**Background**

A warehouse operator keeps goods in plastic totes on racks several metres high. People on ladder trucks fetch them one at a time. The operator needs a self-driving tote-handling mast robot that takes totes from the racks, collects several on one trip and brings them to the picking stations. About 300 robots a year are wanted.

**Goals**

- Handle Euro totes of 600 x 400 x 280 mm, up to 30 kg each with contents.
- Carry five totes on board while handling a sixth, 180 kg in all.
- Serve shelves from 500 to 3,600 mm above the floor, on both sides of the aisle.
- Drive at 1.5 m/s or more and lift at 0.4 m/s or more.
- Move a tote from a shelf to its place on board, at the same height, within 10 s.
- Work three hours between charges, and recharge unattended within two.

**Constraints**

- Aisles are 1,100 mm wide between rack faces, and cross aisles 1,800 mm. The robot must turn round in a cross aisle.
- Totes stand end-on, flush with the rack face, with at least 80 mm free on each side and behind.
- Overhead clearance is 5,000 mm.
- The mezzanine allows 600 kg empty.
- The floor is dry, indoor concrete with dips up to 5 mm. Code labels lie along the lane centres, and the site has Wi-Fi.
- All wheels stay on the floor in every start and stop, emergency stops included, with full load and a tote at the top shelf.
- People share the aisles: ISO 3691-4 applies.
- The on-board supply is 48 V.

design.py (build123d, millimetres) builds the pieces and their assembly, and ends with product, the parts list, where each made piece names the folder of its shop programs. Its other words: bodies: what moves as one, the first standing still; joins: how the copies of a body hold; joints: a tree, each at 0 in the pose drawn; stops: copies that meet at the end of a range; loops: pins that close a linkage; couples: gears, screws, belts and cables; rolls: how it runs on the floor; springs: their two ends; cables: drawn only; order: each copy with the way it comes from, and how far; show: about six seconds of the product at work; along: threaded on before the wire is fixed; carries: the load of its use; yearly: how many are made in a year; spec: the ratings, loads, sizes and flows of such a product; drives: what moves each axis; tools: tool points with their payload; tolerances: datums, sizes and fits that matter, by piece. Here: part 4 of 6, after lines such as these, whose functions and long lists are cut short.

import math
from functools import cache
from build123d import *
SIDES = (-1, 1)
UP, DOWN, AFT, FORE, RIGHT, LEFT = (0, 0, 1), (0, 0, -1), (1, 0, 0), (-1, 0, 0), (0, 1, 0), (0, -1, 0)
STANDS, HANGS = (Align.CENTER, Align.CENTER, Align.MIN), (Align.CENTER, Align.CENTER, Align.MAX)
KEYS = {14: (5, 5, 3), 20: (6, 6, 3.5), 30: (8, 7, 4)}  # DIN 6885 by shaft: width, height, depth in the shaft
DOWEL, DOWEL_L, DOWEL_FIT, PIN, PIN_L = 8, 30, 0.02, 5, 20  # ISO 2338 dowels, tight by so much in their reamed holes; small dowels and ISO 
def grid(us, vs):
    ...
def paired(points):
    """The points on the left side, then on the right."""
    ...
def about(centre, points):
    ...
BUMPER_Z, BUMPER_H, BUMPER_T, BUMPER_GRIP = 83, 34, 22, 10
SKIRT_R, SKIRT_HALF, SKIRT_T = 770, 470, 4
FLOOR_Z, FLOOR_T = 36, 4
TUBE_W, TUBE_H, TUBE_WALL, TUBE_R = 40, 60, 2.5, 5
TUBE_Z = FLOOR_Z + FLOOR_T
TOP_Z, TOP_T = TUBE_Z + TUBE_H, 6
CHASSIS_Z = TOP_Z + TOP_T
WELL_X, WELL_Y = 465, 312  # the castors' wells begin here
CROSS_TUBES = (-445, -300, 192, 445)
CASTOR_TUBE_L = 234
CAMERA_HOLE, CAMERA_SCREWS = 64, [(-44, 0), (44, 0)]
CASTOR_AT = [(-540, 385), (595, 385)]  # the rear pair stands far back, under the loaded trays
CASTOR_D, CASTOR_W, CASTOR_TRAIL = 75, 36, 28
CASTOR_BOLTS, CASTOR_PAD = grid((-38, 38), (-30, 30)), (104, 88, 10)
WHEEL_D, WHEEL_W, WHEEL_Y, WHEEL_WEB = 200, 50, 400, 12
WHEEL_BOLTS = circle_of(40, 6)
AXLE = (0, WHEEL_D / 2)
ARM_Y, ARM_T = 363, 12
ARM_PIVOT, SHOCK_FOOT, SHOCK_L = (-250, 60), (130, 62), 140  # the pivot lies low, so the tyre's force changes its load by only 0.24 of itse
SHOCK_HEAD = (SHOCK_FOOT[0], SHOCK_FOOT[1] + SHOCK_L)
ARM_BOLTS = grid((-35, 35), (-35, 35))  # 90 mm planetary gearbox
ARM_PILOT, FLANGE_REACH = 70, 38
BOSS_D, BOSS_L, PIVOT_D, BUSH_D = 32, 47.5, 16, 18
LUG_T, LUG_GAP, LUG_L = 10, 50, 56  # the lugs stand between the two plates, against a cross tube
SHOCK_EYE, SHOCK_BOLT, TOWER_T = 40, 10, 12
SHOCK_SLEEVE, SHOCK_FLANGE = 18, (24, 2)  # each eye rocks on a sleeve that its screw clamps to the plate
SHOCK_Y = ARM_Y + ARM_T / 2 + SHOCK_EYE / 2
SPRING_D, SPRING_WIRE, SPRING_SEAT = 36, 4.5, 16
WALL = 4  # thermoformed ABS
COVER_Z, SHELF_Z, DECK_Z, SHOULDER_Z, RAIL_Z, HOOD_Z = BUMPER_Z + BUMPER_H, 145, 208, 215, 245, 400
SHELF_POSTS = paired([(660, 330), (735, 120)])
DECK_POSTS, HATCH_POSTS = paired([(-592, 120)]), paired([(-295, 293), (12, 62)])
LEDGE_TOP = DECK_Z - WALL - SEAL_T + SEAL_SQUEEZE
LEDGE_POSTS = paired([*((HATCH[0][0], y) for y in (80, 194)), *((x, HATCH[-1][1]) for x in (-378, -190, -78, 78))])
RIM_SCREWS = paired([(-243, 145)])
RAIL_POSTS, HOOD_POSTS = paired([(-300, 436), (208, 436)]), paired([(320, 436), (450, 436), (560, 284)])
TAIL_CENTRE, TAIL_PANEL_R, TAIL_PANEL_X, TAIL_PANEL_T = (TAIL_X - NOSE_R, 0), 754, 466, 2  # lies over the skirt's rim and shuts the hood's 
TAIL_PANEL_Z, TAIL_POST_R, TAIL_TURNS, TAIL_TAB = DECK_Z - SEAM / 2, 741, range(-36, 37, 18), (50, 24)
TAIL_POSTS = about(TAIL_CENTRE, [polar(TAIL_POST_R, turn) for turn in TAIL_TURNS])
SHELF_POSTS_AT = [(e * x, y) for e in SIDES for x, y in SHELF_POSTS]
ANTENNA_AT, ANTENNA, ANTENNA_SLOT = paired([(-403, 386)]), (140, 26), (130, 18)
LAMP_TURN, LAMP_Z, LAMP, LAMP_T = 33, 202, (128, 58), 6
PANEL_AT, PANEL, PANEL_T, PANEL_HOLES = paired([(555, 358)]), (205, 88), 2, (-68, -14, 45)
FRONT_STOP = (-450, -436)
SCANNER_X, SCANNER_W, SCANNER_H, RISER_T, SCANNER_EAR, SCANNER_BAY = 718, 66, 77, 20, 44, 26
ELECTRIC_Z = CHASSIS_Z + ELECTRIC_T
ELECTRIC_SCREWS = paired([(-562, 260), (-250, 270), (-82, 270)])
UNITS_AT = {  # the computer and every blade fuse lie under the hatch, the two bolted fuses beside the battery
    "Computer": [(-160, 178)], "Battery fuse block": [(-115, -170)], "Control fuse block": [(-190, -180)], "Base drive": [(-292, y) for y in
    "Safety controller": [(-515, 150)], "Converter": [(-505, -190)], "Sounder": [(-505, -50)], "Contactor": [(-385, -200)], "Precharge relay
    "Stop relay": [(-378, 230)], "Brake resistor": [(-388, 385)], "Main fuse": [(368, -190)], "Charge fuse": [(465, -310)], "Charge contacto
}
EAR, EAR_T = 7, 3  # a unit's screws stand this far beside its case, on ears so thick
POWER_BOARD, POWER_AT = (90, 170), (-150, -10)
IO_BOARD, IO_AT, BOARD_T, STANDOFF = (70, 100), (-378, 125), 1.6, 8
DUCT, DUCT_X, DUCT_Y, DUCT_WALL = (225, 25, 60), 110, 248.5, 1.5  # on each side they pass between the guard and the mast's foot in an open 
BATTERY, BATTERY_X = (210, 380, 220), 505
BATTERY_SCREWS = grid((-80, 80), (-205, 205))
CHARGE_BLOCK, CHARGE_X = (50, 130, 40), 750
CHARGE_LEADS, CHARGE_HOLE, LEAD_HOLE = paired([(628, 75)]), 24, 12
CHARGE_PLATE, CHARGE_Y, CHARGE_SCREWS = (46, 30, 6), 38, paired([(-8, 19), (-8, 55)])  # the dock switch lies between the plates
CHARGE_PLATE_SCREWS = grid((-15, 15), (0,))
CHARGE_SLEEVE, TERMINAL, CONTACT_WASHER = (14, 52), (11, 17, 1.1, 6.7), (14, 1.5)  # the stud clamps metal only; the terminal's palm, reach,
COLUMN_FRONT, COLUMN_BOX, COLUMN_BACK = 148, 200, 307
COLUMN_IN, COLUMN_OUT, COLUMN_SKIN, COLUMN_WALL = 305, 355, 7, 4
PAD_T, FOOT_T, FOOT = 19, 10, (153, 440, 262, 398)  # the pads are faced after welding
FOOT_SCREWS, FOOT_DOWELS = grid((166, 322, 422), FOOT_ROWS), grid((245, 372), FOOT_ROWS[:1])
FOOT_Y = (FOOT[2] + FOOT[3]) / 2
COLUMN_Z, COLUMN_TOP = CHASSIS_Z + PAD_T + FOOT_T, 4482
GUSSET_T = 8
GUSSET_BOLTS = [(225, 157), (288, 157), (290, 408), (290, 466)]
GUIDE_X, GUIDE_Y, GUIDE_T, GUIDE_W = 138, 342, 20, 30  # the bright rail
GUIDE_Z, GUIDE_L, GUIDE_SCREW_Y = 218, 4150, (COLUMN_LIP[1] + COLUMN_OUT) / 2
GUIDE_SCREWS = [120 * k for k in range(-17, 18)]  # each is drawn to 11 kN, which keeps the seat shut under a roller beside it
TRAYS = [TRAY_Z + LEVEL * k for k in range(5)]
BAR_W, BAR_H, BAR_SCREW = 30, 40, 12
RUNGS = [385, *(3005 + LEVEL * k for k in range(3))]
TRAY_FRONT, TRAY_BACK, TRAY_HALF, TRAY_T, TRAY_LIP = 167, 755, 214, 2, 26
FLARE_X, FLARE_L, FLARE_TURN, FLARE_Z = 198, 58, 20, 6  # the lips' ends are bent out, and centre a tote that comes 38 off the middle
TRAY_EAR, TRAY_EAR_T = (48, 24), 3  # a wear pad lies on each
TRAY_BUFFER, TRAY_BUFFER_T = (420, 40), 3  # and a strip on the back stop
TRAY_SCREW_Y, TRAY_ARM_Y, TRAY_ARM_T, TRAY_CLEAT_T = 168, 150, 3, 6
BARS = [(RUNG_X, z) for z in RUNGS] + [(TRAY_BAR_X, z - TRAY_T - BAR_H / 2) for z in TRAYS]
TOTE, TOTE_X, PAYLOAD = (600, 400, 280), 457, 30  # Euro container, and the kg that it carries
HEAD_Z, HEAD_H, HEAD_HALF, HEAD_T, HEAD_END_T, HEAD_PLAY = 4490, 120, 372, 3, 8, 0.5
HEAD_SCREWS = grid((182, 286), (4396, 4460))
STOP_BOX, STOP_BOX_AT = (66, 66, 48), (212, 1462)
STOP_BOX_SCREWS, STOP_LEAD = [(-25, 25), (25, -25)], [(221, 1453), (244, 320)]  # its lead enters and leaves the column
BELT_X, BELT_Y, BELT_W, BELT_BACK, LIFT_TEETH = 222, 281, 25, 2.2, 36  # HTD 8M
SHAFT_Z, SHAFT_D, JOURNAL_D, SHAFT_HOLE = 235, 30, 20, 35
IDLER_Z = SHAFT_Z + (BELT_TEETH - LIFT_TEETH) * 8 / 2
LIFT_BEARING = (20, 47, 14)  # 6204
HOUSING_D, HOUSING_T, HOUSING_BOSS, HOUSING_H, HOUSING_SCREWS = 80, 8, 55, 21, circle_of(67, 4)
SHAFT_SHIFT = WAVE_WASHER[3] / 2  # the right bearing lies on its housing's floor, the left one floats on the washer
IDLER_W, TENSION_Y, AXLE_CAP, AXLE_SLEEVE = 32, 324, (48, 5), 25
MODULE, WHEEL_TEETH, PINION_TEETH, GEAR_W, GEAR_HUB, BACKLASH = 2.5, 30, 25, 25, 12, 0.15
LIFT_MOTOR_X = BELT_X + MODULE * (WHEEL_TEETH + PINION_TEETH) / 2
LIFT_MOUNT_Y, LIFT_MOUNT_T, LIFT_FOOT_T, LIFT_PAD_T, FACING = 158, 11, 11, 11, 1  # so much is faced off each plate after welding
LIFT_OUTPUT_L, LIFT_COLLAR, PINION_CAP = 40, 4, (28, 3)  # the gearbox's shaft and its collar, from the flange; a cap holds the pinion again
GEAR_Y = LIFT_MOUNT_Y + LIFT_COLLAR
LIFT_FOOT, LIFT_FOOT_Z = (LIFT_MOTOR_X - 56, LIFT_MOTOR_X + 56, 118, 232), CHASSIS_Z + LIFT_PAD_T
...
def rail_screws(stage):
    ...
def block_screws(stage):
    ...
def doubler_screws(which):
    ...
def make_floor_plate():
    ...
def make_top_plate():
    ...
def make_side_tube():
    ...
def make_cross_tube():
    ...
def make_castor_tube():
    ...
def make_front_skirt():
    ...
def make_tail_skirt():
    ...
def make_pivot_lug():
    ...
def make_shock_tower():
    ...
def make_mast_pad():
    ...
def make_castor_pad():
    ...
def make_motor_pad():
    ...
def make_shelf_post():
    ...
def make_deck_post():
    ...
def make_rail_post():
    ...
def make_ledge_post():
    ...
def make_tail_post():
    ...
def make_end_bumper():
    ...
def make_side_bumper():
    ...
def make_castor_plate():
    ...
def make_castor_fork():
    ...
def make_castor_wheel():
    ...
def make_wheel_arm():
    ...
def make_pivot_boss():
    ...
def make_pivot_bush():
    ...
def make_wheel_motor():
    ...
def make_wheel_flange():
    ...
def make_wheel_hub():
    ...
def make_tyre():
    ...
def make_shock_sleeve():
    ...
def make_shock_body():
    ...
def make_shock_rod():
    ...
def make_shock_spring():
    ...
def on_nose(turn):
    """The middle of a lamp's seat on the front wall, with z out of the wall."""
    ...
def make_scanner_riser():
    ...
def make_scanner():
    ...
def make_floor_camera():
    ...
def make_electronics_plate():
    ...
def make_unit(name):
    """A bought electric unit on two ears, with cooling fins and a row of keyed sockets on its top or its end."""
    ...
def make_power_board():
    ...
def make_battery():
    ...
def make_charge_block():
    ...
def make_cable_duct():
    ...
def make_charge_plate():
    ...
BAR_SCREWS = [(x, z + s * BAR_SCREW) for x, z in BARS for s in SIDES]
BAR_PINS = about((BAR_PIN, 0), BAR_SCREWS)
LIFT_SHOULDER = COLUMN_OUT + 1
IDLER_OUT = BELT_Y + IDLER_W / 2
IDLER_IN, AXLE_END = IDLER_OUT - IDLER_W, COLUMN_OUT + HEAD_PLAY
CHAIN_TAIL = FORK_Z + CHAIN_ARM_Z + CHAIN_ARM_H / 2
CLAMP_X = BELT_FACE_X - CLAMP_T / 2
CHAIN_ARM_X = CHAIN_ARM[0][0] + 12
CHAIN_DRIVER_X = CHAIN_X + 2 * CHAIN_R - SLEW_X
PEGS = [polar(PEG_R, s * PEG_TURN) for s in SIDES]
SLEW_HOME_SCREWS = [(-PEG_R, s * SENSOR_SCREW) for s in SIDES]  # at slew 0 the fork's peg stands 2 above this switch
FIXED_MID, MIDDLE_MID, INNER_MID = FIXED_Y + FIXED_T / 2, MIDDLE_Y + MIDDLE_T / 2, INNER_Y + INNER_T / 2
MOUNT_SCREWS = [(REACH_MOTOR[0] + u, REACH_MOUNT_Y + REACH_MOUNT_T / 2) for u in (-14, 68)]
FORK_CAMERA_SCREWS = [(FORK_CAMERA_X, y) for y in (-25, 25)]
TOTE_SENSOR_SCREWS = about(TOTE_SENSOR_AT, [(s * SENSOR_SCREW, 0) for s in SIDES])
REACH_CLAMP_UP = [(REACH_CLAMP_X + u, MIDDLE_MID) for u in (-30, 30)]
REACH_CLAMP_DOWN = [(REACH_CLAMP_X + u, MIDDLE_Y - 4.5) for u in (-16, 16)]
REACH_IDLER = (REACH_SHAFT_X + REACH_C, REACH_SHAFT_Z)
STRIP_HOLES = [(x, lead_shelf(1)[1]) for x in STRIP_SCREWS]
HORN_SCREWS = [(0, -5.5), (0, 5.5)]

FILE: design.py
def make_nose_batten():
    with BuildPart() as batten:
        block(-BATTEN, 0, -BULKHEAD_HALF, BULKHEAD_HALF, -BATTEN / 2, BATTEN / 2)
        holes([at(0, y, 0, AFT) for y in BATTEN_SCREWS], 5, 17)
    return batten.part

# ---------------------------------------------------------------- standard parts

def socket(z, key, depth):
    with BuildPart() as recess:
        with BuildSketch(Plane.XY.offset(z)):
            RegularPolygon(key / 2, 6, major_radius=False)
        extrude(amount=-depth)
    return recess.part


@cache
def make_cap_screw(d, length):  # ISO 4762
    head, key = {3: (5.5, 2.5), 4: (7, 3), 5: (8.5, 4), 6: (10, 5), 8: (13, 6), 10: (16, 8), 12: (18, 10)}[d]
    with BuildPart() as screw:
        disc(head, 0, d)
        disc(d, -length, 0)
        add(socket(d, key, 0.55 * d), mode=Mode.SUBTRACT)
    return screw.part


@cache
def make_button_screw(d, length):  # ISO 7380
    head, key = {3: (5.7, 2), 4: (7.6, 2.5), 5: (9.5, 3), 6: (10.5, 4), 8: (14, 5)}[d]
    with BuildPart() as screw:
        disc(head, 0, 0.55 * d)
        fillet(screw.edges().group_by(Axis.Z)[-1], 0.45 * d)
        disc(d, -length, 0)
        add(socket(0.55 * d, key, 0.35 * d), mode=Mode.SUBTRACT)
    return screw.part


@cache
def make_flanged_screw(d, length):  # ISO 7380-2
    with BuildPart() as screw:
        add(make_button_screw(d, length))
        disc({4: 9.4, 5: 11.8, 6: 13.6}[d], 0, 0.18 * d)
    return screw.part


@cache
def make_sunk_screw(d, length):  # ISO 10642
    with BuildPart() as screw:
        Cone(d / 2, 1.12 * d, 0.62 * d, align=HANGS)
        disc(d, -length, -0.62 * d)
        add(socket(0, {4: 2.5, 6: 4, 8: 5}[d], 0.4 * d), mode=Mode.SUBTRACT)
    return screw.part


@cache
def make_set_screw(d, length):  # ISO 4026
    with BuildPart() as screw:
        disc(d, -length, 0)
        add(socket(0, d / 2, 0.4 * length), mode=Mode.SUBTRACT)
    return screw.part


SHOULDERS = {10: (8, 13, 16, 7), 16: (12, 18, 24, 11)}  # ISO 7379: thread, its length, head, its height


@cache
def make_shoulder_screw(d, length):
    thread, run, head, height = SHOULDERS[d]
    with BuildPart() as screw:
        disc(head, length, length + height)
        disc(d - 0.03, 0, length)
        disc(thread, -run, 0)
        add(socket(length + height, d / 2, height / 2), mode=Mode.SUBTRACT)
    return screw.part


@cache
def make_lock_nut(d):  # ISO 7040
    flats, height = {6: (10, 4.9), 8: (13, 6.8), 10: (16, 8.4), 12: (18, 10.8)}[d]
    with BuildPart() as nut:
        with BuildSketch():
            RegularPolygon(flats / 2, 6, major_radius=False)
        extrude(amount=height)
        disc(flats - 1, height, height + 0.3 * d)
        Hole(d / 2)
    return nut.part


def make_nut(d, flats, height):  # ISO 4032 and ISO 4035
    with BuildPart() as nut:
        with BuildSketch():
            RegularPolygon(flats / 2, 6, major_radius=False)
            Circle(d / 2, mode=Mode.SUBTRACT)
        extrude(amount=height)
    return nut.part


def make_pivot_washer():  # ISO 7089, M12
    with BuildPart() as washer:
        disc(24, 0, 2.5)
        Hole(6.5)
    return washer.part


def make_slot_washer():  # ISO 7089, M8
    with BuildPart() as washer:
        disc(16, 0, WASHER_T)
        Hole(4.2)
    return washer.part


def make_dowel(d=DOWEL, length=DOWEL_L):
    with BuildPart() as dowel:
        disc(d, 0, length)
        chamfer(dowel.edges().filter_by(GeomType.CIRCLE), d / 10)
    return dowel.part


def make_spring_pin():  # ISO 8752, without its slit
    with BuildPart() as pin:
        disc(PIN, 0, PIN_L)
        chamfer(pin.edges().filter_by(GeomType.CIRCLE), 0.5)
        Hole(PIN / 2 - 1)
    return pin.part


@cache
def make_key(shaft, length):  # DIN 6885 A, lying as it does in its shaft
    w, h, deep = KEYS[shaft]
    with BuildPart() as key:
        with BuildSketch(Plane.YZ.offset(shaft / 2 - deep)):
            SlotOverall(length, w, rotation=90)
        extrude(amount=h)
    return key.part


@cache
def make_inner_ring(bore, outside, width):
    with BuildPart() as ring:
        disc(bore + 0.32 * (outside - bore), 0, width)
        Hole(bore / 2)
    return ring.part


@cache
def make_outer_ring(bore, outside, width):
    with BuildPart() as ring:
        disc(outside, 0, width)
        Hole((bore + 0.32 * (outside - bore)) / 2 + 0.03)
        for z in (0, width - 0.3):  # the seals lie a little deep
            disc(outside - 0.3 * (outside - bore), z, z + 0.3, Mode.SUBTRACT)
    return ring.part


@cache
def make_buffer(d, height, thread, stud):
    with BuildPart() as buffer:
        disc(d, 0, height)
        fillet(buffer.edges().group_by(Axis.Z)[-1], d / 10)
        disc(thread, -stud, 0)
    return buffer.part


def make_grommet(hole, wall):
    with BuildPart() as grommet:
        disc(hole, -wall, 0)
        disc(hole + 5, 0, 2)
        Hole(hole / 2 - 2)
    return grommet.part


def make_standoff():
    with BuildPart() as standoff:
        with BuildSketch():
            RegularPolygon(2.75, 6, major_radius=False)
        extrude(amount=STANDOFF)
        disc(3, -6, 0)
        holes([at(0, 0, STANDOFF)], 3, 6)
    return standoff.part


# ---------------------------------------------------------------- where every copy stands; of a pair, the left comes first

def level(points, z, way=UP):
    return [at(x, y, z, way) for x, y in points]


def upright(x, y, z, s):
    """A place that faces sideways, with its y axis up."""
    return at(x, y, z, side(s), (-s, 0, 0))


def outward(points, y):
    """Points of x and z on both sides, facing out."""
    return [at(x, s * y, z, side(s)) for s in SIDES for x, z in points]


def inward(points, y):
    return [at(x, s * y, z, side(-s)) for s in SIDES for x, z in points]


def both(x, y, z):
    return [Pos(x, s * y, z) for s in SIDES]


def on_fork(places):
    return {name: [Pos(SLEW_X, 0, FORK_Z) * place for place in many] for name, many in places.items()}


def within(places, points, z):
    return [place * Pos(u, v, z) for place in places for u, v in points]


HERE, ENDS = [Pos()], [Rot(0, 0, 180), Rot(0, 0, 0)]
CASTORS, TUBE_MID = paired(CASTOR_AT), TUBE_Z + TUBE_H / 2
ARM_IN, ARM_OUT = ARM_Y - ARM_T / 2, ARM_Y + ARM_T / 2
LUG_IN = ARM_Y - LUG_GAP / 2 - LUG_T
WHEEL_MOTORS = [upright(0, s * ARM_IN, AXLE[1], s) for s in SIDES]
PANEL_BUTTONS = level([p for c in PANEL_AT for p in about(c, [(u, 0) for u in PANEL_HOLES])], RAIL_Z + PANEL_T)
MAST_BOX = at(STOP_BOX_AT[0], -COLUMN_OUT, STOP_BOX_AT[1], LEFT)
STOP_BUTTONS = [at(*FRONT_STOP, RAIL_Z), PANEL_BUTTONS[4], MAST_BOX * Pos(0, 0, STOP_BOX[2])]
SCANNERS = [(s * SCANNER_X, 0) for s in SIDES]
CHARGE_PLATES = [at(CHARGE_X + CHARGE_BLOCK[0] / 2 + CHARGE_PLATE[2], s * CHARGE_Y, TUBE_Z + CHARGE_BLOCK[2] / 2, AFT) for s in SIDES]
DOCK_SWITCH = at(CHARGE_X + CHARGE_BLOCK[0] / 2, 0, TUBE_Z + CHARGE_BLOCK[2] / 2, AFT)
BOARD_POSTS = level(about(POWER_AT, board_holes(POWER_BOARD)) + about(IO_AT, board_holes(IO_BOARD)), ELECTRIC_Z)
SKIN_Y = COLUMN_OUT - COLUMN_SKIN
LIMIT_SWITCHES = [at(LIMIT_X, COLUMN_OUT, z, RIGHT) for z in LIMITS]
IDLERS = outward([(BELT_X, IDLER_Z)], BELT_Y)
LIFT_PULLEYS = outward([(BELT_X, SHAFT_Z)], BELT_Y)
LIFT_GEARS = [at(BELT_X, WHEEL_HUB_Y, SHAFT_Z, LEFT), at(LIFT_MOTOR_X, GEAR_Y, SHAFT_Z, RIGHT)]
LIFT_MOUNT_AT = Pos(LIFT_MOTOR_X, LIFT_MOUNT_Y, SHAFT_Z)
LIFT_MOTOR = upright(LIFT_MOTOR_X, LIFT_MOUNT_Y, SHAFT_Z, 1)
LIFT_BEARINGS = [at(BELT_X, SHAFT_SHIFT + s * LIFT_SHOULDER, SHAFT_Z, side(s)) for s in SIDES]
CHARGE_SLEEVES = [at(CHARGE_X + CHARGE_BLOCK[0] / 2, s * CHARGE_Y, TUBE_Z + CHARGE_BLOCK[2] / 2, FORE, side(s)) for s in SIDES]
CHAIN_ARM_IN = CHAIN_ARM[-1][1] - CHAIN_ARM_T / 2
RISER_Y = TROUGH_Y + TROUGH_T + RISER[1] / 2

PLACES = {
    "Floor plate": [Pos(0, 0, FLOOR_Z)],
    "Side tube": both(0, SKIRT_HALF - TUBE_W / 2, TUBE_MID),
    "Cross tube": [at(x, 0, TUBE_MID, UP, RIGHT) for x in CROSS_TUBES],
    "Castor tube": [at(e * (WELL_X + CASTOR_TUBE_L / 2), s * (WELL_Y - TUBE_W / 2), TUBE_MID, UP, (-s, 0, 0)) for s in SIDES for e in SIDES],
    "Front skirt": [at(0, 0, TUBE_Z, UP, FORE)],
    "Tail skirt": [Pos(0, 0, TUBE_Z)],
    "Top plate": [Pos(0, 0, TOP_Z)],
    "Pivot lug": [Pos(ARM_PIVOT[0], s * ARM_Y + v * (LUG_GAP + LUG_T) / 2, ARM_PIVOT[1]) for s in SIDES for v in SIDES],
    "Shock tower": both(SHOCK_HEAD[0], ARM_OUT + SHOCK_EYE + TOWER_T / 2, SHOCK_HEAD[1]),
    "Mast pad": both(0, FOOT_Y, CHASSIS_Z),
    "Castor pad": level(CASTORS, CHASSIS_Z),
    "Motor pad": [Pos(0, 0, CHASSIS_Z)],
    "Shelf post": level(SHELF_POSTS_AT, TOP_Z),
    "Deck post": level(DECK_POSTS + HATCH_POSTS, TOP_Z),
    "Rail post": level(RAIL_POSTS + HOOD_POSTS, TOP_Z),
    "Ledge post": level(LEDGE_POSTS, TOP_Z),
    "Tail post": level(TAIL_POSTS, TOP_Z),
    "End bumper": [Pos(0, 0, BUMPER_Z) * turn for turn in ENDS],
    "Side bumper": [Pos(0, 0, BUMPER_Z) * turn for turn in ENDS],
    "Castor plate": level(CASTORS, TOP_Z),
    "Castor fork": level(CASTORS, TOP_Z),
    "Castor wheel": level([(x - CASTOR_TRAIL, y) for x, y in CASTORS], CASTOR_D / 2, RIGHT),
    "Castor screw": level([p for c in CASTORS for p in about(c, CASTOR_BOLTS)], TOP_Z - 4, DOWN),
    "Wheel arm": both(0, ARM_Y, AXLE[1]),
    "Pivot boss": outward([ARM_PIVOT], ARM_Y),
    "Pivot bush": [at(ARM_PIVOT[0], s * ARM_Y + v * BOSS_L / 2, ARM_PIVOT[1], side(v)) for s in SIDES for v in SIDES],
    "Pivot bolt": outward([ARM_PIVOT], LUG_IN),
    "Pivot washer": inward([ARM_PIVOT], LUG_IN),
    "Pivot nut": inward([ARM_PIVOT], LUG_IN - 2.5),
    "Wheel motor": WHEEL_MOTORS,
    "Wheel motor output": WHEEL_MOTORS,
    "Wheel motor screw": within(WHEEL_MOTORS, ARM_BOLTS, ARM_T),
    "Wheel hub": within(WHEEL_MOTORS, [(0, 0)], FLANGE_REACH),
    "Tyre": outward([AXLE], WHEEL_Y),
    "Wheel screw": within(WHEEL_MOTORS, WHEEL_BOLTS, FLANGE_REACH + WHEEL_WEB),
    "Shock body": both(SHOCK_FOOT[0], SHOCK_Y, SHOCK_FOOT[1]),
    "Shock rod": both(SHOCK_FOOT[0], SHOCK_Y, SHOCK_FOOT[1]),
    "Shock spring": both(SHOCK_FOOT[0], SHOCK_Y, SHOCK_FOOT[1] + SPRING_SEAT),
    "Shock sleeve": outward([SHOCK_FOOT], ARM_OUT) + inward([SHOCK_HEAD], ARM_OUT + SHOCK_EYE),
    "Shock foot bolt": outward([SHOCK_FOOT], ARM_OUT + SHOCK_EYE + SHOCK_FLANGE[1]),
    "Shock head bolt": inward([SHOCK_HEAD], ARM_OUT - SHOCK_FLANGE[1]),
    "Scanner riser": level(SCANNERS, CHASSIS_Z),
    "Scanner": level(SCANNERS, CHASSIS_Z + RISER_T),
    "Scanner screw": level([(x, s * SCANNER_EAR) for x, _ in SCANNERS for s in SIDES], CHASSIS_Z + RISER_T + 4),
    "Floor camera": [Pos(0, 0, CHASSIS_Z)],
    "Floor camera screw": level(CAMERA_SCREWS, CHASSIS_Z + 4),
    "Electronics plate": [Pos(0, 0, CHASSIS_Z)],
    "Electronics plate screw": level(ELECTRIC_SCREWS, ELECTRIC_Z),
    **{name: [Pos(x, y, unit_z(x, y)) for x, y in places] for name, places in UNITS_AT.items()},
    "Unit screw": [place for z in (ELECTRIC_Z, CHASSIS_Z) for place in level(unit_screws(z), z + EAR_T)],
    "Cable duct": both(DUCT_X, DUCT_Y, CHASSIS_Z),
    "Power board": [Pos(*POWER_AT, ELECTRIC_Z + STANDOFF)],
    "Battery": [Pos(BATTERY_X, 0, CHASSIS_Z)],
    "Battery screw": level(about((BATTERY_X, 0), BATTERY_SCREWS), CHASSIS_Z + 4),
    "Charge block": [Pos(CHARGE_X, 0, TUBE_Z)],
    "Charge block screw": level(about((CHARGE_X, 0), CHARGE_SCREWS), FLOOR_Z, DOWN),
    "Charge plate": CHARGE_PLATES,
    "Charge stud": CHARGE_PLATES,
    "Charge plate screw": within(CHARGE_PLATES, CHARGE_PLATE_SCREWS, 0),
    "Charge sleeve": CHARGE_SLEEVES,
    "Charge terminal": within(CHARGE_SLEEVES, [(0, 0)], CHARGE_SLEEVE[1]),
    "Contact washer": within(CHARGE_SLEEVES, [(0, 0)], CHARGE_SLEEVE[1] + TERMINAL[2]),
    "Charge nut": within(CHARGE_SLEEVES, [(0, 0)], CHARGE_SLEEVE[1] + TERMINAL[2] + CONTACT_WASHER[1]),
    "Dock switch": [DOCK_SWITCH],
    "Dock switch screw": within([DOCK_SWITCH], [(0, s * SENSOR_SCREW) for s in SIDES], LIMIT_T - 2),
    "Deck grommet": level(CHARGE_LEADS, CHASSIS_Z),
    "Front cover": HERE,
    "Rear skirt": HERE,
    "Hood": HERE,
    "Deck hatch": [Pos(0, 0, DECK_Z - WALL)],
    "Hatch ledge": [Pos(0, 0, LEDGE_TOP)],
    "Ledge screw": level(LEDGE_POSTS, LEDGE_TOP),
    "Hatch seal": [Pos(0, 0, LEDGE_TOP)],
    "Rim screw": level(RIM_SCREWS, DECK_Z),
    "Tail panel": [Pos(0, 0, TAIL_PANEL_Z)],
    "Tail panel screw": level(TAIL_POSTS, TAIL_PANEL_Z + TAIL_PANEL_T),
    "Front cover screw": level([(-x, y) for x, y in SHELF_POSTS], SHELF_Z) + level(DECK_POSTS, DECK_Z) + level(RAIL_POSTS, RAIL_Z),
    "Rear skirt screw": level(SHELF_POSTS, SHELF_Z),
    "Hood screw": level(HOOD_POSTS, RAIL_Z),
    "Hatch screw": level(HATCH_POSTS, DECK_Z),
    "Control panel": level(PANEL_AT, RAIL_Z),
    "Lamp": [on_nose(-s * LAMP_TURN) for s in SIDES],
    "Antenna": level(ANTENNA_AT, RAIL_Z),
    "Stop button": STOP_BUTTONS,
    "Stop button head": STOP_BUTTONS,
    "Push button": PANEL_BUTTONS[:4] + PANEL_BUTTONS[5:],
    "Button nut": [place * Pos(0, 0, -t) * Rot(180, 0, 0) for place, t in [(STOP_BUTTONS[0], WALL), (STOP_BUTTONS[2], 4), *((p, WALL + PANEL_T) for p in PANEL_BUTTONS)]],

    "Foot dowel": level(FOOT_DOWELS, COLUMN_Z - DOWEL_L + 1),
    "Foot plate": [at(0, s * FOOT_Y, COLUMN_Z - FOOT_T / 2, (0, 0, -s * v)) for s in SIDES for v in SIDES],
    "Gusset": [Pos(0, s * y, 0) for s in SIDES for y in (COLUMN_IN - GUSSET_T / 2, COLUMN_OUT + GUSSET_T / 2)],
    "Foot screw": level(paired(FOOT_SCREWS), COLUMN_Z),
    "Left column": HERE,
    "Right column": HERE,
    "Column sleeve": inward(GUSSET_BOLTS, SKIN_Y),
    "Column bolt": outward(GUSSET_BOLTS, COLUMN_OUT + GUSSET_T),
    "Column nut": inward(GUSSET_BOLTS, COLUMN_IN - GUSSET_T),
    "Guide rail": [at(GUIDE_X, s * GUIDE_Y, GUIDE_Z + GUIDE_L / 2, (0, 0, s)) for s in SIDES],
    "Guide screw": [at(GUIDE_X - GUIDE_T / 2, s * GUIDE_SCREW_Y, GUIDE_Z + GUIDE_L / 2 + z, FORE) for s in SIDES for z in GUIDE_SCREWS],
    "Rung": [Pos(x, 0, z) for x, z in BARS[:len(RUNGS)]],
    "Tray bar": [Pos(x, 0, z) for x, z in BARS[len(RUNGS):]],
    "Bar pin": outward(BAR_PINS, COLUMN_IN + COLUMN_WALL - PIN_L),
    "Bar screw": outward(BAR_SCREWS, COLUMN_IN + COLUMN_WALL),
    "Column plug": outward(BAR_SCREWS, COLUMN_OUT),
    "Tray": [Pos(0, 0, z) for z in TRAYS],
    "Tray cleat": [Pos(COLUMN_BACK, 0, z - TRAY_T) for z in TRAYS],
    "Tray arm": [place for z in TRAYS for place in both(COLUMN_BACK + TRAY_CLEAT_T, TRAY_ARM_Y, z - TRAY_T)],
    "Tray edge": [Pos(0, 0, z) for z in TRAYS],
    "Tray ear": [Pos(FLARE_X, s * (TRAY_HALF - TRAY_T / 2), z + FLARE_Z) * Rot(0, 0, -s * FLARE_TURN) * at(TRAY_EAR[0] / 2 - FLARE_L, -s * TRAY_T / 2, TRAY_EAR[1] / 2, side(-s)) for z in TRAYS for s in SIDES],
    "Tray buffer": [at(TRAY_BACK - TRAY_T, 0, z + FLARE_Z + TRAY_BUFFER[1] / 2, FORE) for z in TRAYS],
    "Tray screw": [at(COLUMN_BACK + TRAY_CLEAT_T, s * TRAY_SCREW_Y, z + BAR_SCREW, AFT) for _, z in BARS[len(RUNGS):] for s in SIDES],
    "Tote": [Pos(TOTE_X, 0, z) for z in TRAYS],
    "Head beam": [Pos(0, 0, HEAD_Z)],
    "Head end": both(0, COLUMN_OUT + HEAD_PLAY + HEAD_END_T / 2, HEAD_Z),
    "Head pad": [Pos(0, -TENSION_Y, HEAD_Z - HEAD_T) * Rot(180, 0, 0), Pos(0, TENSION_Y, COLUMN_TOP)],
    "Left cowl": [Pos(0, 0, HEAD_Z)],
    "Right cowl": [Pos(0, 0, HEAD_Z)],
    "Head screw": outward(HEAD_SCREWS, COLUMN_OUT + HEAD_PLAY + HEAD_END_T),
    "Stop box": [MAST_BOX],
    "Stop box screw": within([MAST_BOX], STOP_BOX_SCREWS, 14),
    "Column grommet": [at(STOP_LEAD[1][0], -COLUMN_IN, STOP_LEAD[1][1], RIGHT)],
    "Guard": [Pos(0, 0, CHASSIS_Z)],
    "Guard cheek": both(0, GUARD_CHEEK[0], CHASSIS_Z),
    "Guard screw": level(GUARD_SCREWS, CHASSIS_Z + GUARD_T),
    "Stop block": [at(BUFFER_X, s * SKIN_Y, z, (0, 0, -v), (s * v, 0, 0)) for s in SIDES for v, z in zip(SIDES, STOP_BLOCKS)],
    "Stop block screw": outward(STOP_BLOCK_SCREWS, COLUMN_OUT),
    "Lift buffer": [at(BUFFER_X, s * BUFFER_Y, z - v * STOP_BLOCK_H / 2, (0, 0, -v)) for s in SIDES for v, z in zip(SIDES, STOP_BLOCKS)],
    "Limit switch": LIMIT_SWITCHES,
    "Limit switch screw": within(LIMIT_SWITCHES, [(0, s * SENSOR_SCREW) for s in SIDES], LIMIT_T - 2),
    "Lift shaft": [at(BELT_X, SHAFT_SHIFT, SHAFT_Z, RIGHT)],
    "Lift key": [at(BELT_X, y, SHAFT_Z, RIGHT) for y in LIFT_KEYS],
    "Lift pulley": LIFT_PULLEYS,
    "Lift wheel": LIFT_GEARS[:1],
    "Lift pinion": LIFT_GEARS[1:],
    "Pinion cap": within(LIFT_GEARS[1:], [(0, 0)], GEAR_HUB + GEAR_W),
    "Pinion screw": within(LIFT_GEARS[1:], [(0, 0)], GEAR_HUB + GEAR_W + PINION_CAP[1]),
    "Lift set screw": [hub * at(key_top(SHAFT_D) + 8, 0, z, AFT) for hub, z in [*((p, -21) for p in LIFT_PULLEYS), (LIFT_GEARS[0], GEAR_HUB / 2)]],
    "Lift bearing inner": LIFT_BEARINGS,
    "Lift bearing outer": LIFT_BEARINGS,
    "Wave washer": within(LIFT_BEARINGS[:1], [(0, 0)], LIFT_BEARING[2]),
    "Bearing housing": outward([(BELT_X, SHAFT_Z)], COLUMN_OUT),
    "Housing screw": outward(about((BELT_X, SHAFT_Z), HOUSING_SCREWS), COLUMN_OUT + HOUSING_T),
    "Motor foot": [Pos(0, 0, LIFT_FOOT_Z)],
    "Motor mount": [LIFT_MOUNT_AT],
    "Gear guard": [LIFT_MOUNT_AT],
    "Gear guard screw": within([LIFT_MOUNT_AT], [(x, LIFT_MOUNT_T / 2) for x in GEAR_GUARD_SCREWS], LIFT_MOUNT_HALF + GUARD_T),
    "Motor foot washer": level(LIFT_FOOT_SCREWS, LIFT_FOOT_Z + LIFT_FOOT_T),
    "Motor foot screw": level(LIFT_FOOT_SCREWS, LIFT_FOOT_Z + LIFT_FOOT_T + WASHER_T),
    "Motor foot pin": level(LIFT_FOOT_PINS, LIFT_FOOT_Z + LIFT_FOOT_T - PIN_L),
    "Lift motor": [LIFT_MOTOR],
    "Lift motor output": [at(LIFT_MOTOR_X, LIFT_MOUNT_Y, SHAFT_Z, RIGHT)],
    "Lift motor key": [at(LIFT_MOTOR_X, LIFT_MOUNT_Y + PINION_KEY, SHAFT_Z, RIGHT)],
    "Lift motor screw": within([LIFT_MOTOR], LIFT_MOTOR_SCREWS, LIFT_MOUNT_T),
    "Idler axle": [at(BELT_X, 0, IDLER_Z, RIGHT, UP)],
    "Idler": IDLERS,
    "Idler hub": IDLERS,
    "Axle sleeve": [at(BELT_X, s * IDLER_OUT, IDLER_Z, side(s), UP) for s in SIDES],
    "Axle cap": outward([(BELT_X, IDLER_Z)], AXLE_END + HEAD_END_T),
    "Axle screw": outward([(BELT_X, IDLER_Z)], AXLE_END + HEAD_END_T + AXLE_CAP[1]),
    "Tension screw": both(BELT_X, TENSION_Y, HEAD_Z),
    "Lift belt": [at(BELT_X, s * BELT_Y, SHAFT_Z, LEFT, UP) for s in SIDES],
    "Chain trough": HERE,
    "Trough screw": [at(COLUMN_BACK + TROUGH_T, y, z, AFT) for y, z in TROUGH_SCREWS],
    "Riser duct": [Pos(RISER_X, RISER_Y, RISER_Z)],
    "Chain anchor": [Pos(CHAIN_X, CHAIN_Y, CHAIN_TOP)],
    "Chain anchor screw": [at(CHAIN_X, TROUGH_Y + TROUGH_T, CHAIN_TOP - v, RIGHT) for v in CHAIN_SCREWS],
    "Chain driver": [at(CHAIN_X + 2 * CHAIN_R, CHAIN_Y, CHAIN_TAIL, UP, FORE)],
}

CHEEK_OUT = CHEEK_Y + CHEEK_T / 2
ROLLERS = outward(grid(ROLLER_XS, ROLLER_ZS), CHEEK_OUT)
SIDE_ROLLERS = [at(SIDE_ROLLER_X, s * CHEEK_Y, z, AFT) for s in SIDES for z in SIDE_ROLLER_ZS]
REACH_SHAFT = (REACH_SHAFT_X, REACH_SHAFT_Z)
SMALL_PULLEYS = [at(SLEW_C, 0, SLEW_BELT_Z), at(REACH_MOTOR[0], REACH_MOTOR_BELT_Y, REACH_MOTOR[1], RIGHT), at(REACH_SHAFT_X, REACH_MOTOR_BELT_Y, REACH_SHAFT_Z, RIGHT), *outward([REACH_SHAFT], REACH_BELT_Y)]
REACH_MOUNT_AT = Pos(REACH_MOTOR[0], REACH_MOUNT_Y, REACH_MOTOR[1])
REACH_MOTOR_AT = upright(REACH_MOTOR[0], REACH_MOUNT_Y, REACH_MOTOR[1], 1)
RAIL_YS = (FIXED_Y, MIDDLE_Y)
DOUBLERS = paired([(DOUBLER_X, MIDDLE_MID), (DOUBLER_X + DOUBLER_C, MIDDLE_MID)])
SERVOS = [at(FINGER_X, s * FINGER_Y, FINGER_Z, AFT) for s in SIDES]
FORK_DRIVES = [at(BULKHEAD_X, y, z, FORE) for y, z in FORK_DRIVE_AT]
BATTEN_Z = SNOUT_Z - WALL - BATTEN / 2
INNER_OUT, MIDDLE_OUT, FIXED_OUT = INNER_Y + INNER_T, MIDDLE_Y + MIDDLE_T, FIXED_Y + FIXED_T
DOUBLER_JAWS = [upright(x, s * y, DOUBLER_SCREW_Z, s * v) * Rot(0, 0, 180) for x, y, v in zip(DOUBLER_CLAMPS, [INNER_OUT + DOUBLER_SPACER_T] * 2 + [FIXED_Y - DOUBLER_SPACER_T], (-1, -1, 1)) for s in SIDES]
ARM_WALLS = [(FIXED_Y, MIDDLE_OUT), (MIDDLE_Y, INNER_OUT)]  # of each stage's gap: the one that stands still, and the one that moves
MOVING_STOPS = [place for k, (_, y) in enumerate(ARM_WALLS) for place in outward([END_STOPS[k]], y)]
ARMS_SENSOR, ARMS_TAG = at(BULKHEAD_X + BULKHEAD_T, 0, ARMS_SENSOR_Z, AFT), at(PUSHER_X - PUSHER_T, 0, ARMS_SENSOR_Z, FORE)

PLACES |= on_fork({
    "Carriage plate": both(0, CHEEK_Y, 0),
    "Roller stud": ROLLERS,
    "Roller": ROLLERS,
    "Roller nut": inward(grid(ROLLER_XS, ROLLER_ZS), CHEEK_OUT - CHEEK_T),
    "Side roller stud": SIDE_ROLLERS,
    "Side roller": SIDE_ROLLERS,
    "Carriage beam": [Pos(BEAM_X, 0, BEAM_Z)],
    "Beam dowel": outward(about((BEAM_X, BEAM_Z), BEAM_DOWELS), CHEEK_OUT - DOWEL_L),
    "Beam screw": outward(about((BEAM_X, BEAM_Z), BEAM_SCREWS), CHEEK_OUT),
    "Belt anchor": [at(BELT_FACE_X, s * BELT_Y, CLAMP_Z, (0, 0, s)) for s in SIDES],

    "Belt anchor screw": outward([(CLAMP_X, CLAMP_Z + v) for v in ANCHOR_SCREWS], CHEEK_OUT),
    "Belt clamp": [at(BELT_FACE_X + BELT_BACK, s * BELT_Y, CLAMP_Z, FORE, UP) for s in SIDES],
    "Belt clamp screw": [at(BELT_FACE_X - CLAMP_T, s * BELT_Y + u, CLAMP_Z + v, FORE) for s in SIDES for u, v in CLAMP_SCREWS],
    "Chain arm": [Pos(0, 0, CHAIN_ARM_Z)],
    "Chain arm screw": [at(CHAIN_ARM_X, CHEEK_OUT + CHAIN_ARM_T, CHAIN_ARM_Z + v, RIGHT) for v in CHAIN_ARM_SCREWS],
    "Chain driver screw": [at(CHAIN_DRIVER_X, CHAIN_ARM_IN, CHAIN_ARM_Z + v, LEFT) for v in CHAIN_ARM_SCREWS],
    "Support plate": [Pos(0, 0, SUPPORT_Z)],
    "Support rib": both(0, RIB_Y, SUPPORT_Z),
    "Support heel": both(CHEEK[0], RIB_Y, SUPPORT_Z),
    "Heel screw": [at(CHEEK[0] - RIB_T, s * RIB_Y + v, BEAM_Z, FORE) for s in SIDES for v in HEEL_SCREWS],
    "Support screw": level(SUPPORT_BOLTS, SUPPORT_TOP),
    "Cable tube": [Pos(0, 0, SUPPORT_Z)],
    "Tube grommet": [at(0, 0, SUPPORT_Z, DOWN), at(0, 0, CABLE_TUBE_TOP)],
    "Slew home switch": [Pos(-PEG_R, 0, SUPPORT_TOP)],
    "Slew home screw": level(SLEW_HOME_SCREWS, SUPPORT_TOP + SENSOR[2] - 4),
    "Slew pad": both(SLEW_C, SLEW_MOUNT_SCREWS[-1][1], SUPPORT_TOP),
    "Slew mount": [Pos(SLEW_C, 0, SLEW_MOTOR_Z)],
    "Slew mount screw": level(about((SLEW_C, 0), SLEW_MOUNT_SCREWS), SLEW_MOTOR_Z + SLEW_MOUNT_T),
    "Slew motor": [Pos(SLEW_C, 0, SLEW_MOTOR_Z)],
    "Slew motor output": [Pos(SLEW_C, 0, SLEW_MOTOR_Z)],
    "Slew motor screw": level(about((SLEW_C, 0), SMALL_MOTOR_SCREWS), SLEW_MOTOR_Z + SLEW_MOUNT_T),
    "Small pulley": SMALL_PULLEYS,
    "Small key": within(SMALL_PULLEYS, [(0, 0)], -KEY_BACK),
    "Small set screw": [hub * at(key_top(SMALL_SHAFT) + 5, 0, -14, AFT) for hub in SMALL_PULLEYS],
    "Slew ring outer": [Pos(0, 0, RING_Z)],
    "Slew ring inner": [Pos(0, 0, RING_Z)],
    "Ring screw": level(RING_OUT, RING_Z + RING[2] - 8.6),
    "Slew pulley": [Pos(0, 0, SLEW_BELT_Z)],
    "Slew belt": [Pos(0, 0, SLEW_BELT_Z)],
    "Slew peg": level(PEGS, SUPPORT_TOP) + [at(-PEG_R, 0, PLATE_Z, DOWN)],
    "Fork base": [Pos(0, 0, PLATE_Z)],
    "Hub screw": level(RING_IN, PLATE_TOP),
    "Fork floor": HERE,
    "Fork floor screw": level(PAN_SCREWS, PLATE_TOP + PAN_T),
    "Fixed arm": both(0, FIXED_MID, 0),
    "Fixed arm screw": level(paired([(x, FIXED_MID) for x in FIXED_SCREWS]), PLATE_Z, DOWN),
    "Middle arm": both(0, MIDDLE_MID, 0),
    "Inner arm": both(0, INNER_MID, 0),
    "Arm rail": [place for k in (0, 1) for place in inward([STAGES[k]], RAIL_YS[k])],
    "Arm rail screw": [place for k in (0, 1) for place in inward(rail_screws(k), RAIL_YS[k] - 5.5)],
    "Rail block": [place for k in (0, 1) for place in inward(about(STAGES[k], [(x, 0) for x in RAIL_BLOCKS]), RAIL_YS[k])],
    "Middle block screw": inward(block_screws(0), MIDDLE_Y),
    "Inner block screw": inward(block_screws(1), INNER_Y),
    "Arm stop": [place for k, (y, _) in enumerate(ARM_WALLS) for place in inward(stop_pair(k), y)] + MOVING_STOPS,
    "Arm buffer": [stop * at(s * END_STOP[0] / 2, 0, END_STOP[2] / 2, (s, 0, 0)) for stop in MOVING_STOPS for s in SIDES],
    "Lead chain": [upright(x, s * y, z, -s) * Rot(0, 0, 180) for k, (y, _) in enumerate(ARM_WALLS) for x, z in lead_ends(k)[:1] for s in SIDES],
    "Lead chain end": [upright(x, s * y, z, s) for k, (_, y) in enumerate(ARM_WALLS) for x, z in lead_ends(k)[1:] for s in SIDES],
    "Lead shelf": [place for k, (_, y) in enumerate(ARM_WALLS) for place in outward([lead_shelf(k)], y)],
    "Arm strip": both(0, INNER_Y - STRIP_T / 2, 0),
    "Strip screw": inward(STRIP_HOLES, INNER_Y - STRIP_T),
    "Arm stiffener": outward([STIFFENER_AT], INNER_OUT),
    "Stiffener screw": inward(about(STIFFENER_AT, STIFFENER_SCREWS), INNER_Y),
    "Spare screw": inward(SPARE_SCREWS, INNER_Y),
    "Fixed fitting screw": outward(still_screws(0), FIXED_OUT),
    "Middle fitting screw": inward(moving_screws(0) + shelf_screws(0), MIDDLE_Y) + outward(still_screws(1), MIDDLE_OUT),
    "Inner fitting screw": inward(moving_screws(1), INNER_Y) + inward(shelf_screws(1), INNER_Y - STRIP_T),
    "Tie bar": [Pos(TIE_X, 0, TIE_Z)],
    "Tie bar screw": outward([(TIE_X, TIE_Z + s * TIE_SCREW) for s in SIDES], MIDDLE_OUT),
    "Pusher": HERE,
    "Pusher screw": inward(PUSHER_SCREWS, INNER_Y - PUSHER_T),
    "Reach shaft": [at(REACH_SHAFT_X, 0, REACH_SHAFT_Z, RIGHT)],
    "Reach bearing inner": outward([REACH_SHAFT], FIXED_Y),
    "Reach bearing outer": outward([REACH_SHAFT], FIXED_Y),
    "Reach keeper screw": outward(REACH_KEEPERS, FIXED_OUT),
    "Reach mount": [REACH_MOUNT_AT],
    "Reach bush": [at(REACH_SHAFT_X, REACH_MOUNT_Y, REACH_SHAFT_Z, LEFT)],
    "Belt guard": [REACH_MOUNT_AT],
    "Belt guard screw": within([REACH_MOUNT_AT], [(x, REACH_MOUNT_T / 2) for x in BELT_GUARD_SCREWS], REACH_MOUNT_TOP + GUARD_T),
    "Reach mount screw": level(MOUNT_SCREWS, PLATE_Z, DOWN),
    "Reach motor": [REACH_MOTOR_AT],
    "Reach motor output": [at(REACH_MOTOR[0], REACH_MOUNT_Y, REACH_MOTOR[1], RIGHT)],
    "Reach motor screw": within([REACH_MOTOR_AT], SMALL_MOTOR_SCREWS, REACH_MOUNT_T),
    "Reach motor belt": [SMALL_PULLEYS[2] * Rot(0, 0, -REACH_MOTOR_TURN)],
    "Reach belt": [at(REACH_SHAFT_X, s * REACH_BELT_Y, REACH_SHAFT_Z, LEFT) for s in SIDES],
    "Reach idler": inward([REACH_IDLER], REACH_BELT_Y),
    "Reach idler hub": inward([REACH_IDLER], REACH_BELT_Y),
    "Reach idler screw": outward([REACH_IDLER], FIXED_OUT),
    "Reach idler nut": inward([REACH_IDLER], REACH_BELT_Y - 12),
    "Arm anchor": [at(REACH_CLAMP_X, s * MIDDLE_MID, MIDDLE[2], UP, (s, 0, 0)) for s in SIDES],
    "Arm anchor screw": level(paired(REACH_CLAMP_UP), MIDDLE[2] - REACH_CLAMP[2], DOWN),
    "Arm clamp": [at(REACH_CLAMP_X, s * MIDDLE_MID, MIDDLE[2] - REACH_CLAMP[2], UP, (s, 0, 0)) for s in SIDES],
    "Arm clamp screw": level(paired(REACH_CLAMP_DOWN), MIDDLE[2]),
    "Doubler pulley": level(DOUBLERS, DOUBLER_Z),
    "Doubler sleeve": level(DOUBLERS, DOUBLER_SEAT),
    "Doubler bolt": level(DOUBLERS, DOUBLER_Z + DOUBLER_SLEEVE[1] / 2),
    "Doubler belt": [at(DOUBLER_X, s * MIDDLE_MID, DOUBLER_Z, (0, 0, -s)) for s in SIDES],
    "Doubler spacer": DOUBLER_JAWS,
    "Doubler clamp": DOUBLER_JAWS,
    "Doubler screw": inward(doubler_screws(0), INNER_Y) + inward(doubler_screws(1), INNER_Y) + outward(doubler_screws(2), FIXED_OUT),
    "Wall grommet": outward(LEAD_HOLES[:1], FIXED_OUT) + inward(LEAD_HOLES[1:], MIDDLE_Y),
    "Finger servo": SERVOS,
    "Servo horn": SERVOS,
    "Servo screw": inward(about((FINGER_X, FINGER_Z), SERVO_SCREWS), INNER_Y),
    "Finger": SERVOS,
    "Finger screw": within(SERVOS, HORN_SCREWS, FINGER_T),
    "Finger yoke": outward([(YOKE_X, YOKE_Z)], INNER_OUT),
    "Yoke screw": inward(YOKE_SCREWS, INNER_Y),
    "Bulkhead": HERE,
    "Bulkhead grommet": [at(BULKHEAD_X + BULKHEAD_T, 0, BULKHEAD_HOLE_Z, AFT)],
    "Bulkhead screw": level(BULKHEAD_SCREWS, PLATE_TOP + BULKHEAD_T),
    "Fork drive": FORK_DRIVES,
    "Fork drive screw": within(FORK_DRIVES, ears("Fork drive"), EAR_T),
    "IO board": [Pos(*FORK_IO_AT, PLATE_TOP + STANDOFF)],
    "Standoff": level(about(FORK_IO_AT, board_holes(IO_BOARD)), PLATE_TOP),
    "Fork camera": [Pos(FORK_CAMERA_X, 0, PLATE_TOP)],
    "Fork camera screw": level(FORK_CAMERA_SCREWS, PLATE_TOP + 3),
    "Tote sensor": [at(*TOTE_SENSOR_AT, PLATE_TOP, UP, RIGHT)],
    "Tote sensor screw": level(TOTE_SENSOR_SCREWS, PLATE_TOP + SENSOR[2] - 4),
    "Arms sensor": [ARMS_SENSOR],
    "Arms sensor screw": within([ARMS_SENSOR], [(0, s * SENSOR_SCREW) for s in SIDES], ARMS_SENSOR_H - 4),
    "Arms tag": [ARMS_TAG],
    "Arms tag screw": within([ARMS_TAG], [(0, s * SENSOR_SCREW) for s in SIDES], ARMS_TAG_H - 5),
    "Side cover": [at(0, 0, SHELL_MID, (0, 0, s)) for s in SIDES],
    "Cover boss": [at(x, s * FIXED_OUT, z, side(s), (x - FLANK_X, 0, 0)) for s in SIDES for x, z in COVER_BOSSES],
    "Side cover screw": inward(COVER_BOSSES, FIXED_Y),
    "Nose cover": HERE,
    "Nose batten": [Pos(BULKHEAD_X, 0, BATTEN_Z)],
    "Batten screw": [at(BULKHEAD_X + BULKHEAD_T, y, BATTEN_Z, AFT) for y in BATTEN_SCREWS],
})
PLACES["IO board"].append(Pos(*IO_AT, ELECTRIC_Z + STANDOFF))
PLACES["Wall grommet"].append(at(STOP_LEAD[0][0], -COLUMN_OUT, STOP_LEAD[0][1], LEFT))
PLACES["Standoff"] += BOARD_POSTS
PLACES["Board screw"] = within(PLACES["Standoff"], [(0, 0)], STANDOFF + BOARD_T)

CAP, BUTTON, FLANGED, SUNK, SET = "ISO4762", "ISO7380", "flanged button head screw", "ISO10642", "ISO4026"
SCREWS = {  # kind, thread, length
    "Castor screw": (CAP, 8, 20), "Wheel motor screw": (CAP, 6, 25), "Wheel screw": (CAP, 6, 25), "Scanner screw": (CAP, 5, 30),
    "Floor camera screw": (CAP, 5, 10), "Electronics plate screw": (CAP, 5, 12), "Unit screw": (CAP, 4, 8), "Board screw": (CAP, 3, 6),
    "Battery screw": (CAP, 6, 10), "Charge block screw": (BUTTON, 6, 20), "Charge stud": (SUNK, 6, 70), "Dock switch screw": (BUTTON, 3, 10),
    "Front cover screw": (BUTTON, 5, 16), "Rear skirt screw": (BUTTON, 5, 16), "Hood screw": (BUTTON, 5, 16), "Hatch screw": (BUTTON, 5, 16),
    "Foot screw": (CAP, 12, 25), "Column bolt": (CAP, 10, 80), "Bar screw": (CAP, 8, 20), "Guide screw": (CAP, 6, 30),
    "Tray screw": (CAP, 6, 20), "Head screw": (BUTTON, 6, 16), "Stop box screw": (CAP, 4, 20), "Guard screw": (BUTTON, 5, 8),
    "Stop block screw": (SUNK, 8, 20), "Limit switch screw": (BUTTON, 3, 10), "Lift set screw": (SET, 6, 8), "Housing screw": (CAP, 6, 16),
    "Motor foot screw": (CAP, 8, 20), "Lift motor screw": (CAP, 6, 25), "Tension screw": (CAP, 8, 70), "Axle screw": (BUTTON, 8, 30), "Trough screw": (FLANGED, 4, 8),
    "Chain anchor screw": (BUTTON, 5, 10), "Chain driver screw": (BUTTON, 5, 12), "Chain arm screw": (BUTTON, 6, 16),
    "Beam screw": (CAP, 8, 35), "Belt anchor screw": (CAP, 8, 30), "Belt clamp screw": (CAP, 6, 30), "Support screw": (CAP, 8, 30),
    "Shock foot bolt": (CAP, SHOCK_BOLT, 55), "Shock head bolt": (CAP, SHOCK_BOLT, 55), "Pinion screw": (CAP, 6, 16), "Heel screw": (CAP, 6, 30), "Slew mount screw": (FLANGED, 6, 16), "Slew home screw": (CAP, 4, 16),
    "Slew motor screw": (CAP, 5, 16), "Small set screw": (SET, 4, 5), "Ring screw": (CAP, 8, 25), "Hub screw": (CAP, 8, 55),
    "Fork floor screw": (BUTTON, 5, 10), "Fixed arm screw": (CAP, 4, 20), "Arm rail screw": (CAP, 3, 12), "Middle block screw": (CAP, 3, 12),
    "Inner block screw": (CAP, 3, 10), "Tie bar screw": (CAP, 4, 20), "Pusher screw": (BUTTON, 4, 8), "Reach mount screw": (CAP, 5, 20),
    "Reach motor screw": (FLANGED, 5, 20), "Arm anchor screw": (SUNK, 4, 25), "Arm clamp screw": (CAP, 4, 25), "Doubler screw": (BUTTON, 4, 20),
    "Reach keeper screw": (FLANGED, 5, 8), "Belt guard screw": (BUTTON, 4, 10), "Gear guard screw": (BUTTON, 4, 8), "Reach idler screw": (BUTTON, 8, 45), "Yoke screw": (BUTTON, 4, 16),
    "Servo screw": (BUTTON, 3, 10), "Finger screw": (CAP, 3, 10), "Bulkhead screw": (CAP, 5, 12), "Fork drive screw": (CAP, 4, 8),
    "Fork camera screw": (CAP, 4, 12), "Tote sensor screw": (CAP, 4, 16), "Side cover screw": (BUTTON, 5, 20), "Batten screw": (BUTTON, 5, 16),
    "Fixed fitting screw": (BUTTON, 4, 16), "Middle fitting screw": (BUTTON, 4, 16), "Inner fitting screw": (BUTTON, 4, 16), "Strip screw": (BUTTON, 4, 8), "Arms sensor screw": (CAP, 4, 30),
    "Arms tag screw": (CAP, 3, 16), "Doubler bolt": (FLANGED, 5, 30), "Stiffener screw": (BUTTON, 4, 16), "Spare screw": (BUTTON, 4, 6),
    "Charge plate screw": (SUNK, 4, 20), "Ledge screw": (SUNK, 4, 16), "Rim screw": (BUTTON, 5, 10), "Tail panel screw": (FLANGED, 5, 12),
}
BOLTS = {"Pivot bolt": (PIVOT_D, LUG_GAP + 2 * LUG_T), "Slew peg": (10, 30)}


def make_screw(name):
    kind, d, length = SCREWS[name]
    return {CAP: make_cap_screw, BUTTON: make_button_screw, FLANGED: make_flanged_screw, SUNK: make_sunk_screw, SET: make_set_screw}[kind](d, length)


def placed(name, piece):
    return [place * piece for place in PLACES[name]]


if __name__ == "__main__":
    assembly = Compound(children=[
        *placed("Floor plate", make_floor_plate()),  # Floor plate
        *placed("Side tube", make_side_tube()),  # Side tube
        *placed("Cross tube", make_cross_tube()),  # Cross tube
        *placed("Castor tube", make_castor_tube()),  # Castor tube
        *placed("Front skirt", make_front_skirt()),  # Front skirt
        *placed("Tail skirt", make_tail_skirt()),  # Tail skirt
        *placed("Top plate", make_top_plate()),  # Top plate
        *placed("Pivot lug", make_pivot_lug()),  # Pivot lug
        *placed("Shock tower", make_shock_tower()),  # Shock tower
        *placed("Mast pad", make_mast_pad()),  # Mast pad
        *placed("Castor pad", make_castor_pad()),  # Castor pad
        *placed("Motor pad", make_motor_pad()),  # Motor pad
        *placed("Shelf post", make_shelf_post()),  # Shelf post
        *placed("Deck post", make_deck_post()),  # Deck post
        *placed("Rail post", make_rail_post()),  # Rail post
        *placed("Ledge post", make_ledge_post()),  # Ledge post
        *placed("Tail post", make_tail_post()),  # Tail post
        *placed("End bumper", make_end_bumper()),  # End bumper
        *placed("Side bumper", make_side_bumper()),  # Side bumper
        *placed("Castor plate", make_castor_plate()),  # Castor plate
        *placed("Castor fork", make_castor_fork()),  # Castor fork
        *placed("Castor wheel", make_castor_wheel()),  # Castor wheel
        *placed("Castor screw", make_screw("Castor screw")),  # Castor screw
        *placed("Wheel arm", make_wheel_arm()),  # Wheel arm
        *placed("Pivot boss", make_pivot_boss()),  # Pivot boss
        *placed("Pivot bush", make_pivot_bush()),  # Pivot bush
        *placed("Pivot bolt", make_shoulder_screw(*BOLTS["Pivot bolt"])),  # Pivot bolt
        *placed("Pivot washer", make_pivot_washer()),  # Pivot washer
        *placed("Pivot nut", make_lock_nut(12)),  # Pivot nut
        *placed("Wheel motor", make_wheel_motor()),  # Wheel motor
        *placed("Wheel motor output", make_wheel_flange()),  # Wheel motor output
        *placed("Wheel motor screw", make_screw("Wheel motor screw")),  # Wheel motor screw
        *placed("Wheel hub", make_wheel_hub()),  # Wheel hub
        *placed("Tyre", make_tyre()),  # Tyre
        *placed("Wheel screw", make_screw("Wheel screw")),  # Wheel screw
        *placed("Shock body", make_shock_body()),  # Shock body
        *placed("Shock rod", make_shock_rod()),  # Shock rod
        *placed("Shock spring", make_shock_spring()),  # Shock spring
        *placed("Shock sleeve", make_shock_sleeve()),  # Shock sleeve
        *placed("Shock foot bolt", make_screw("Shock foot bolt")),  # Shock foot bolt
        *placed("Shock head bolt", make_screw("Shock head bolt")),  # Shock head bolt
        *placed("Scanner riser", make_scanner_riser()),  # Scanner riser
        *placed("Scanner", make_scanner()),  # Scanner
        *placed("Scanner screw", make_screw("Scanner screw")),  # Scanner screw
        *placed("Floor camera", make_floor_camera()),  # Floor camera
        *placed("Floor camera screw", make_screw("Floor camera screw")),  # Floor camera screw
        *placed("Electronics plate", make_electronics_plate()),  # Electronics plate
        *placed("Electronics plate screw", make_screw("Electronics plate screw")),  # Electronics plate screw
        *placed("Computer", make_unit("Computer")),  # Computer
        *placed("Safety controller", make_unit("Safety controller")),  # Safety controller
        *placed("Converter", make_unit("Converter")),  # Converter
        *placed("Contactor", make_unit("Contactor")),  # Contactor
        *placed("Main fuse", make_unit("Main fuse")),  # Main fuse
        *placed("Base drive", make_unit("Base drive")),  # Base drive
        *placed("Brake resistor", make_unit("Brake resistor")),  # Brake resistor
        *placed("Precharge resistor", make_unit("Precharge resistor")),  # Precharge resistor
        *placed("Precharge relay", make_unit("Precharge relay")),  # Precharge relay
        *placed("Stop relay", make_unit("Stop relay")),  # Stop relay
        *placed("Sounder", make_unit("Sounder")),  # Sounder
        *placed("Battery fuse block", make_unit("Battery fuse block")),  # Battery fuse block
        *placed("Control fuse block", make_unit("Control fuse block")),  # Control fuse block
        *placed("Charge fuse", make_unit("Charge fuse")),  # Charge fuse
        *placed("Charge contactor", make_unit("Charge contactor")),  # Charge contactor
        *placed("Unit screw", make_screw("Unit screw")),  # Unit screw
        *placed("Cable duct", make_cable_duct()),  # Cable duct
        *placed("Power board", make_power_board()),  # Power board
        *placed("Battery", make_battery()),  # Battery
        *placed("Battery screw", make_screw("Battery screw")),  # Battery screw
        *placed("Charge block", make_charge_block()),  # Charge block
        *placed("Charge block screw", make_screw("Charge block screw")),  # Charge block screw
        *placed("Charge plate", make_charge_plate()),  # Charge plate
        *placed("Charge stud", make_screw("Charge stud")),  # Charge stud
        *placed("Charge plate screw", make_screw("Charge plate screw")),  # Charge plate screw
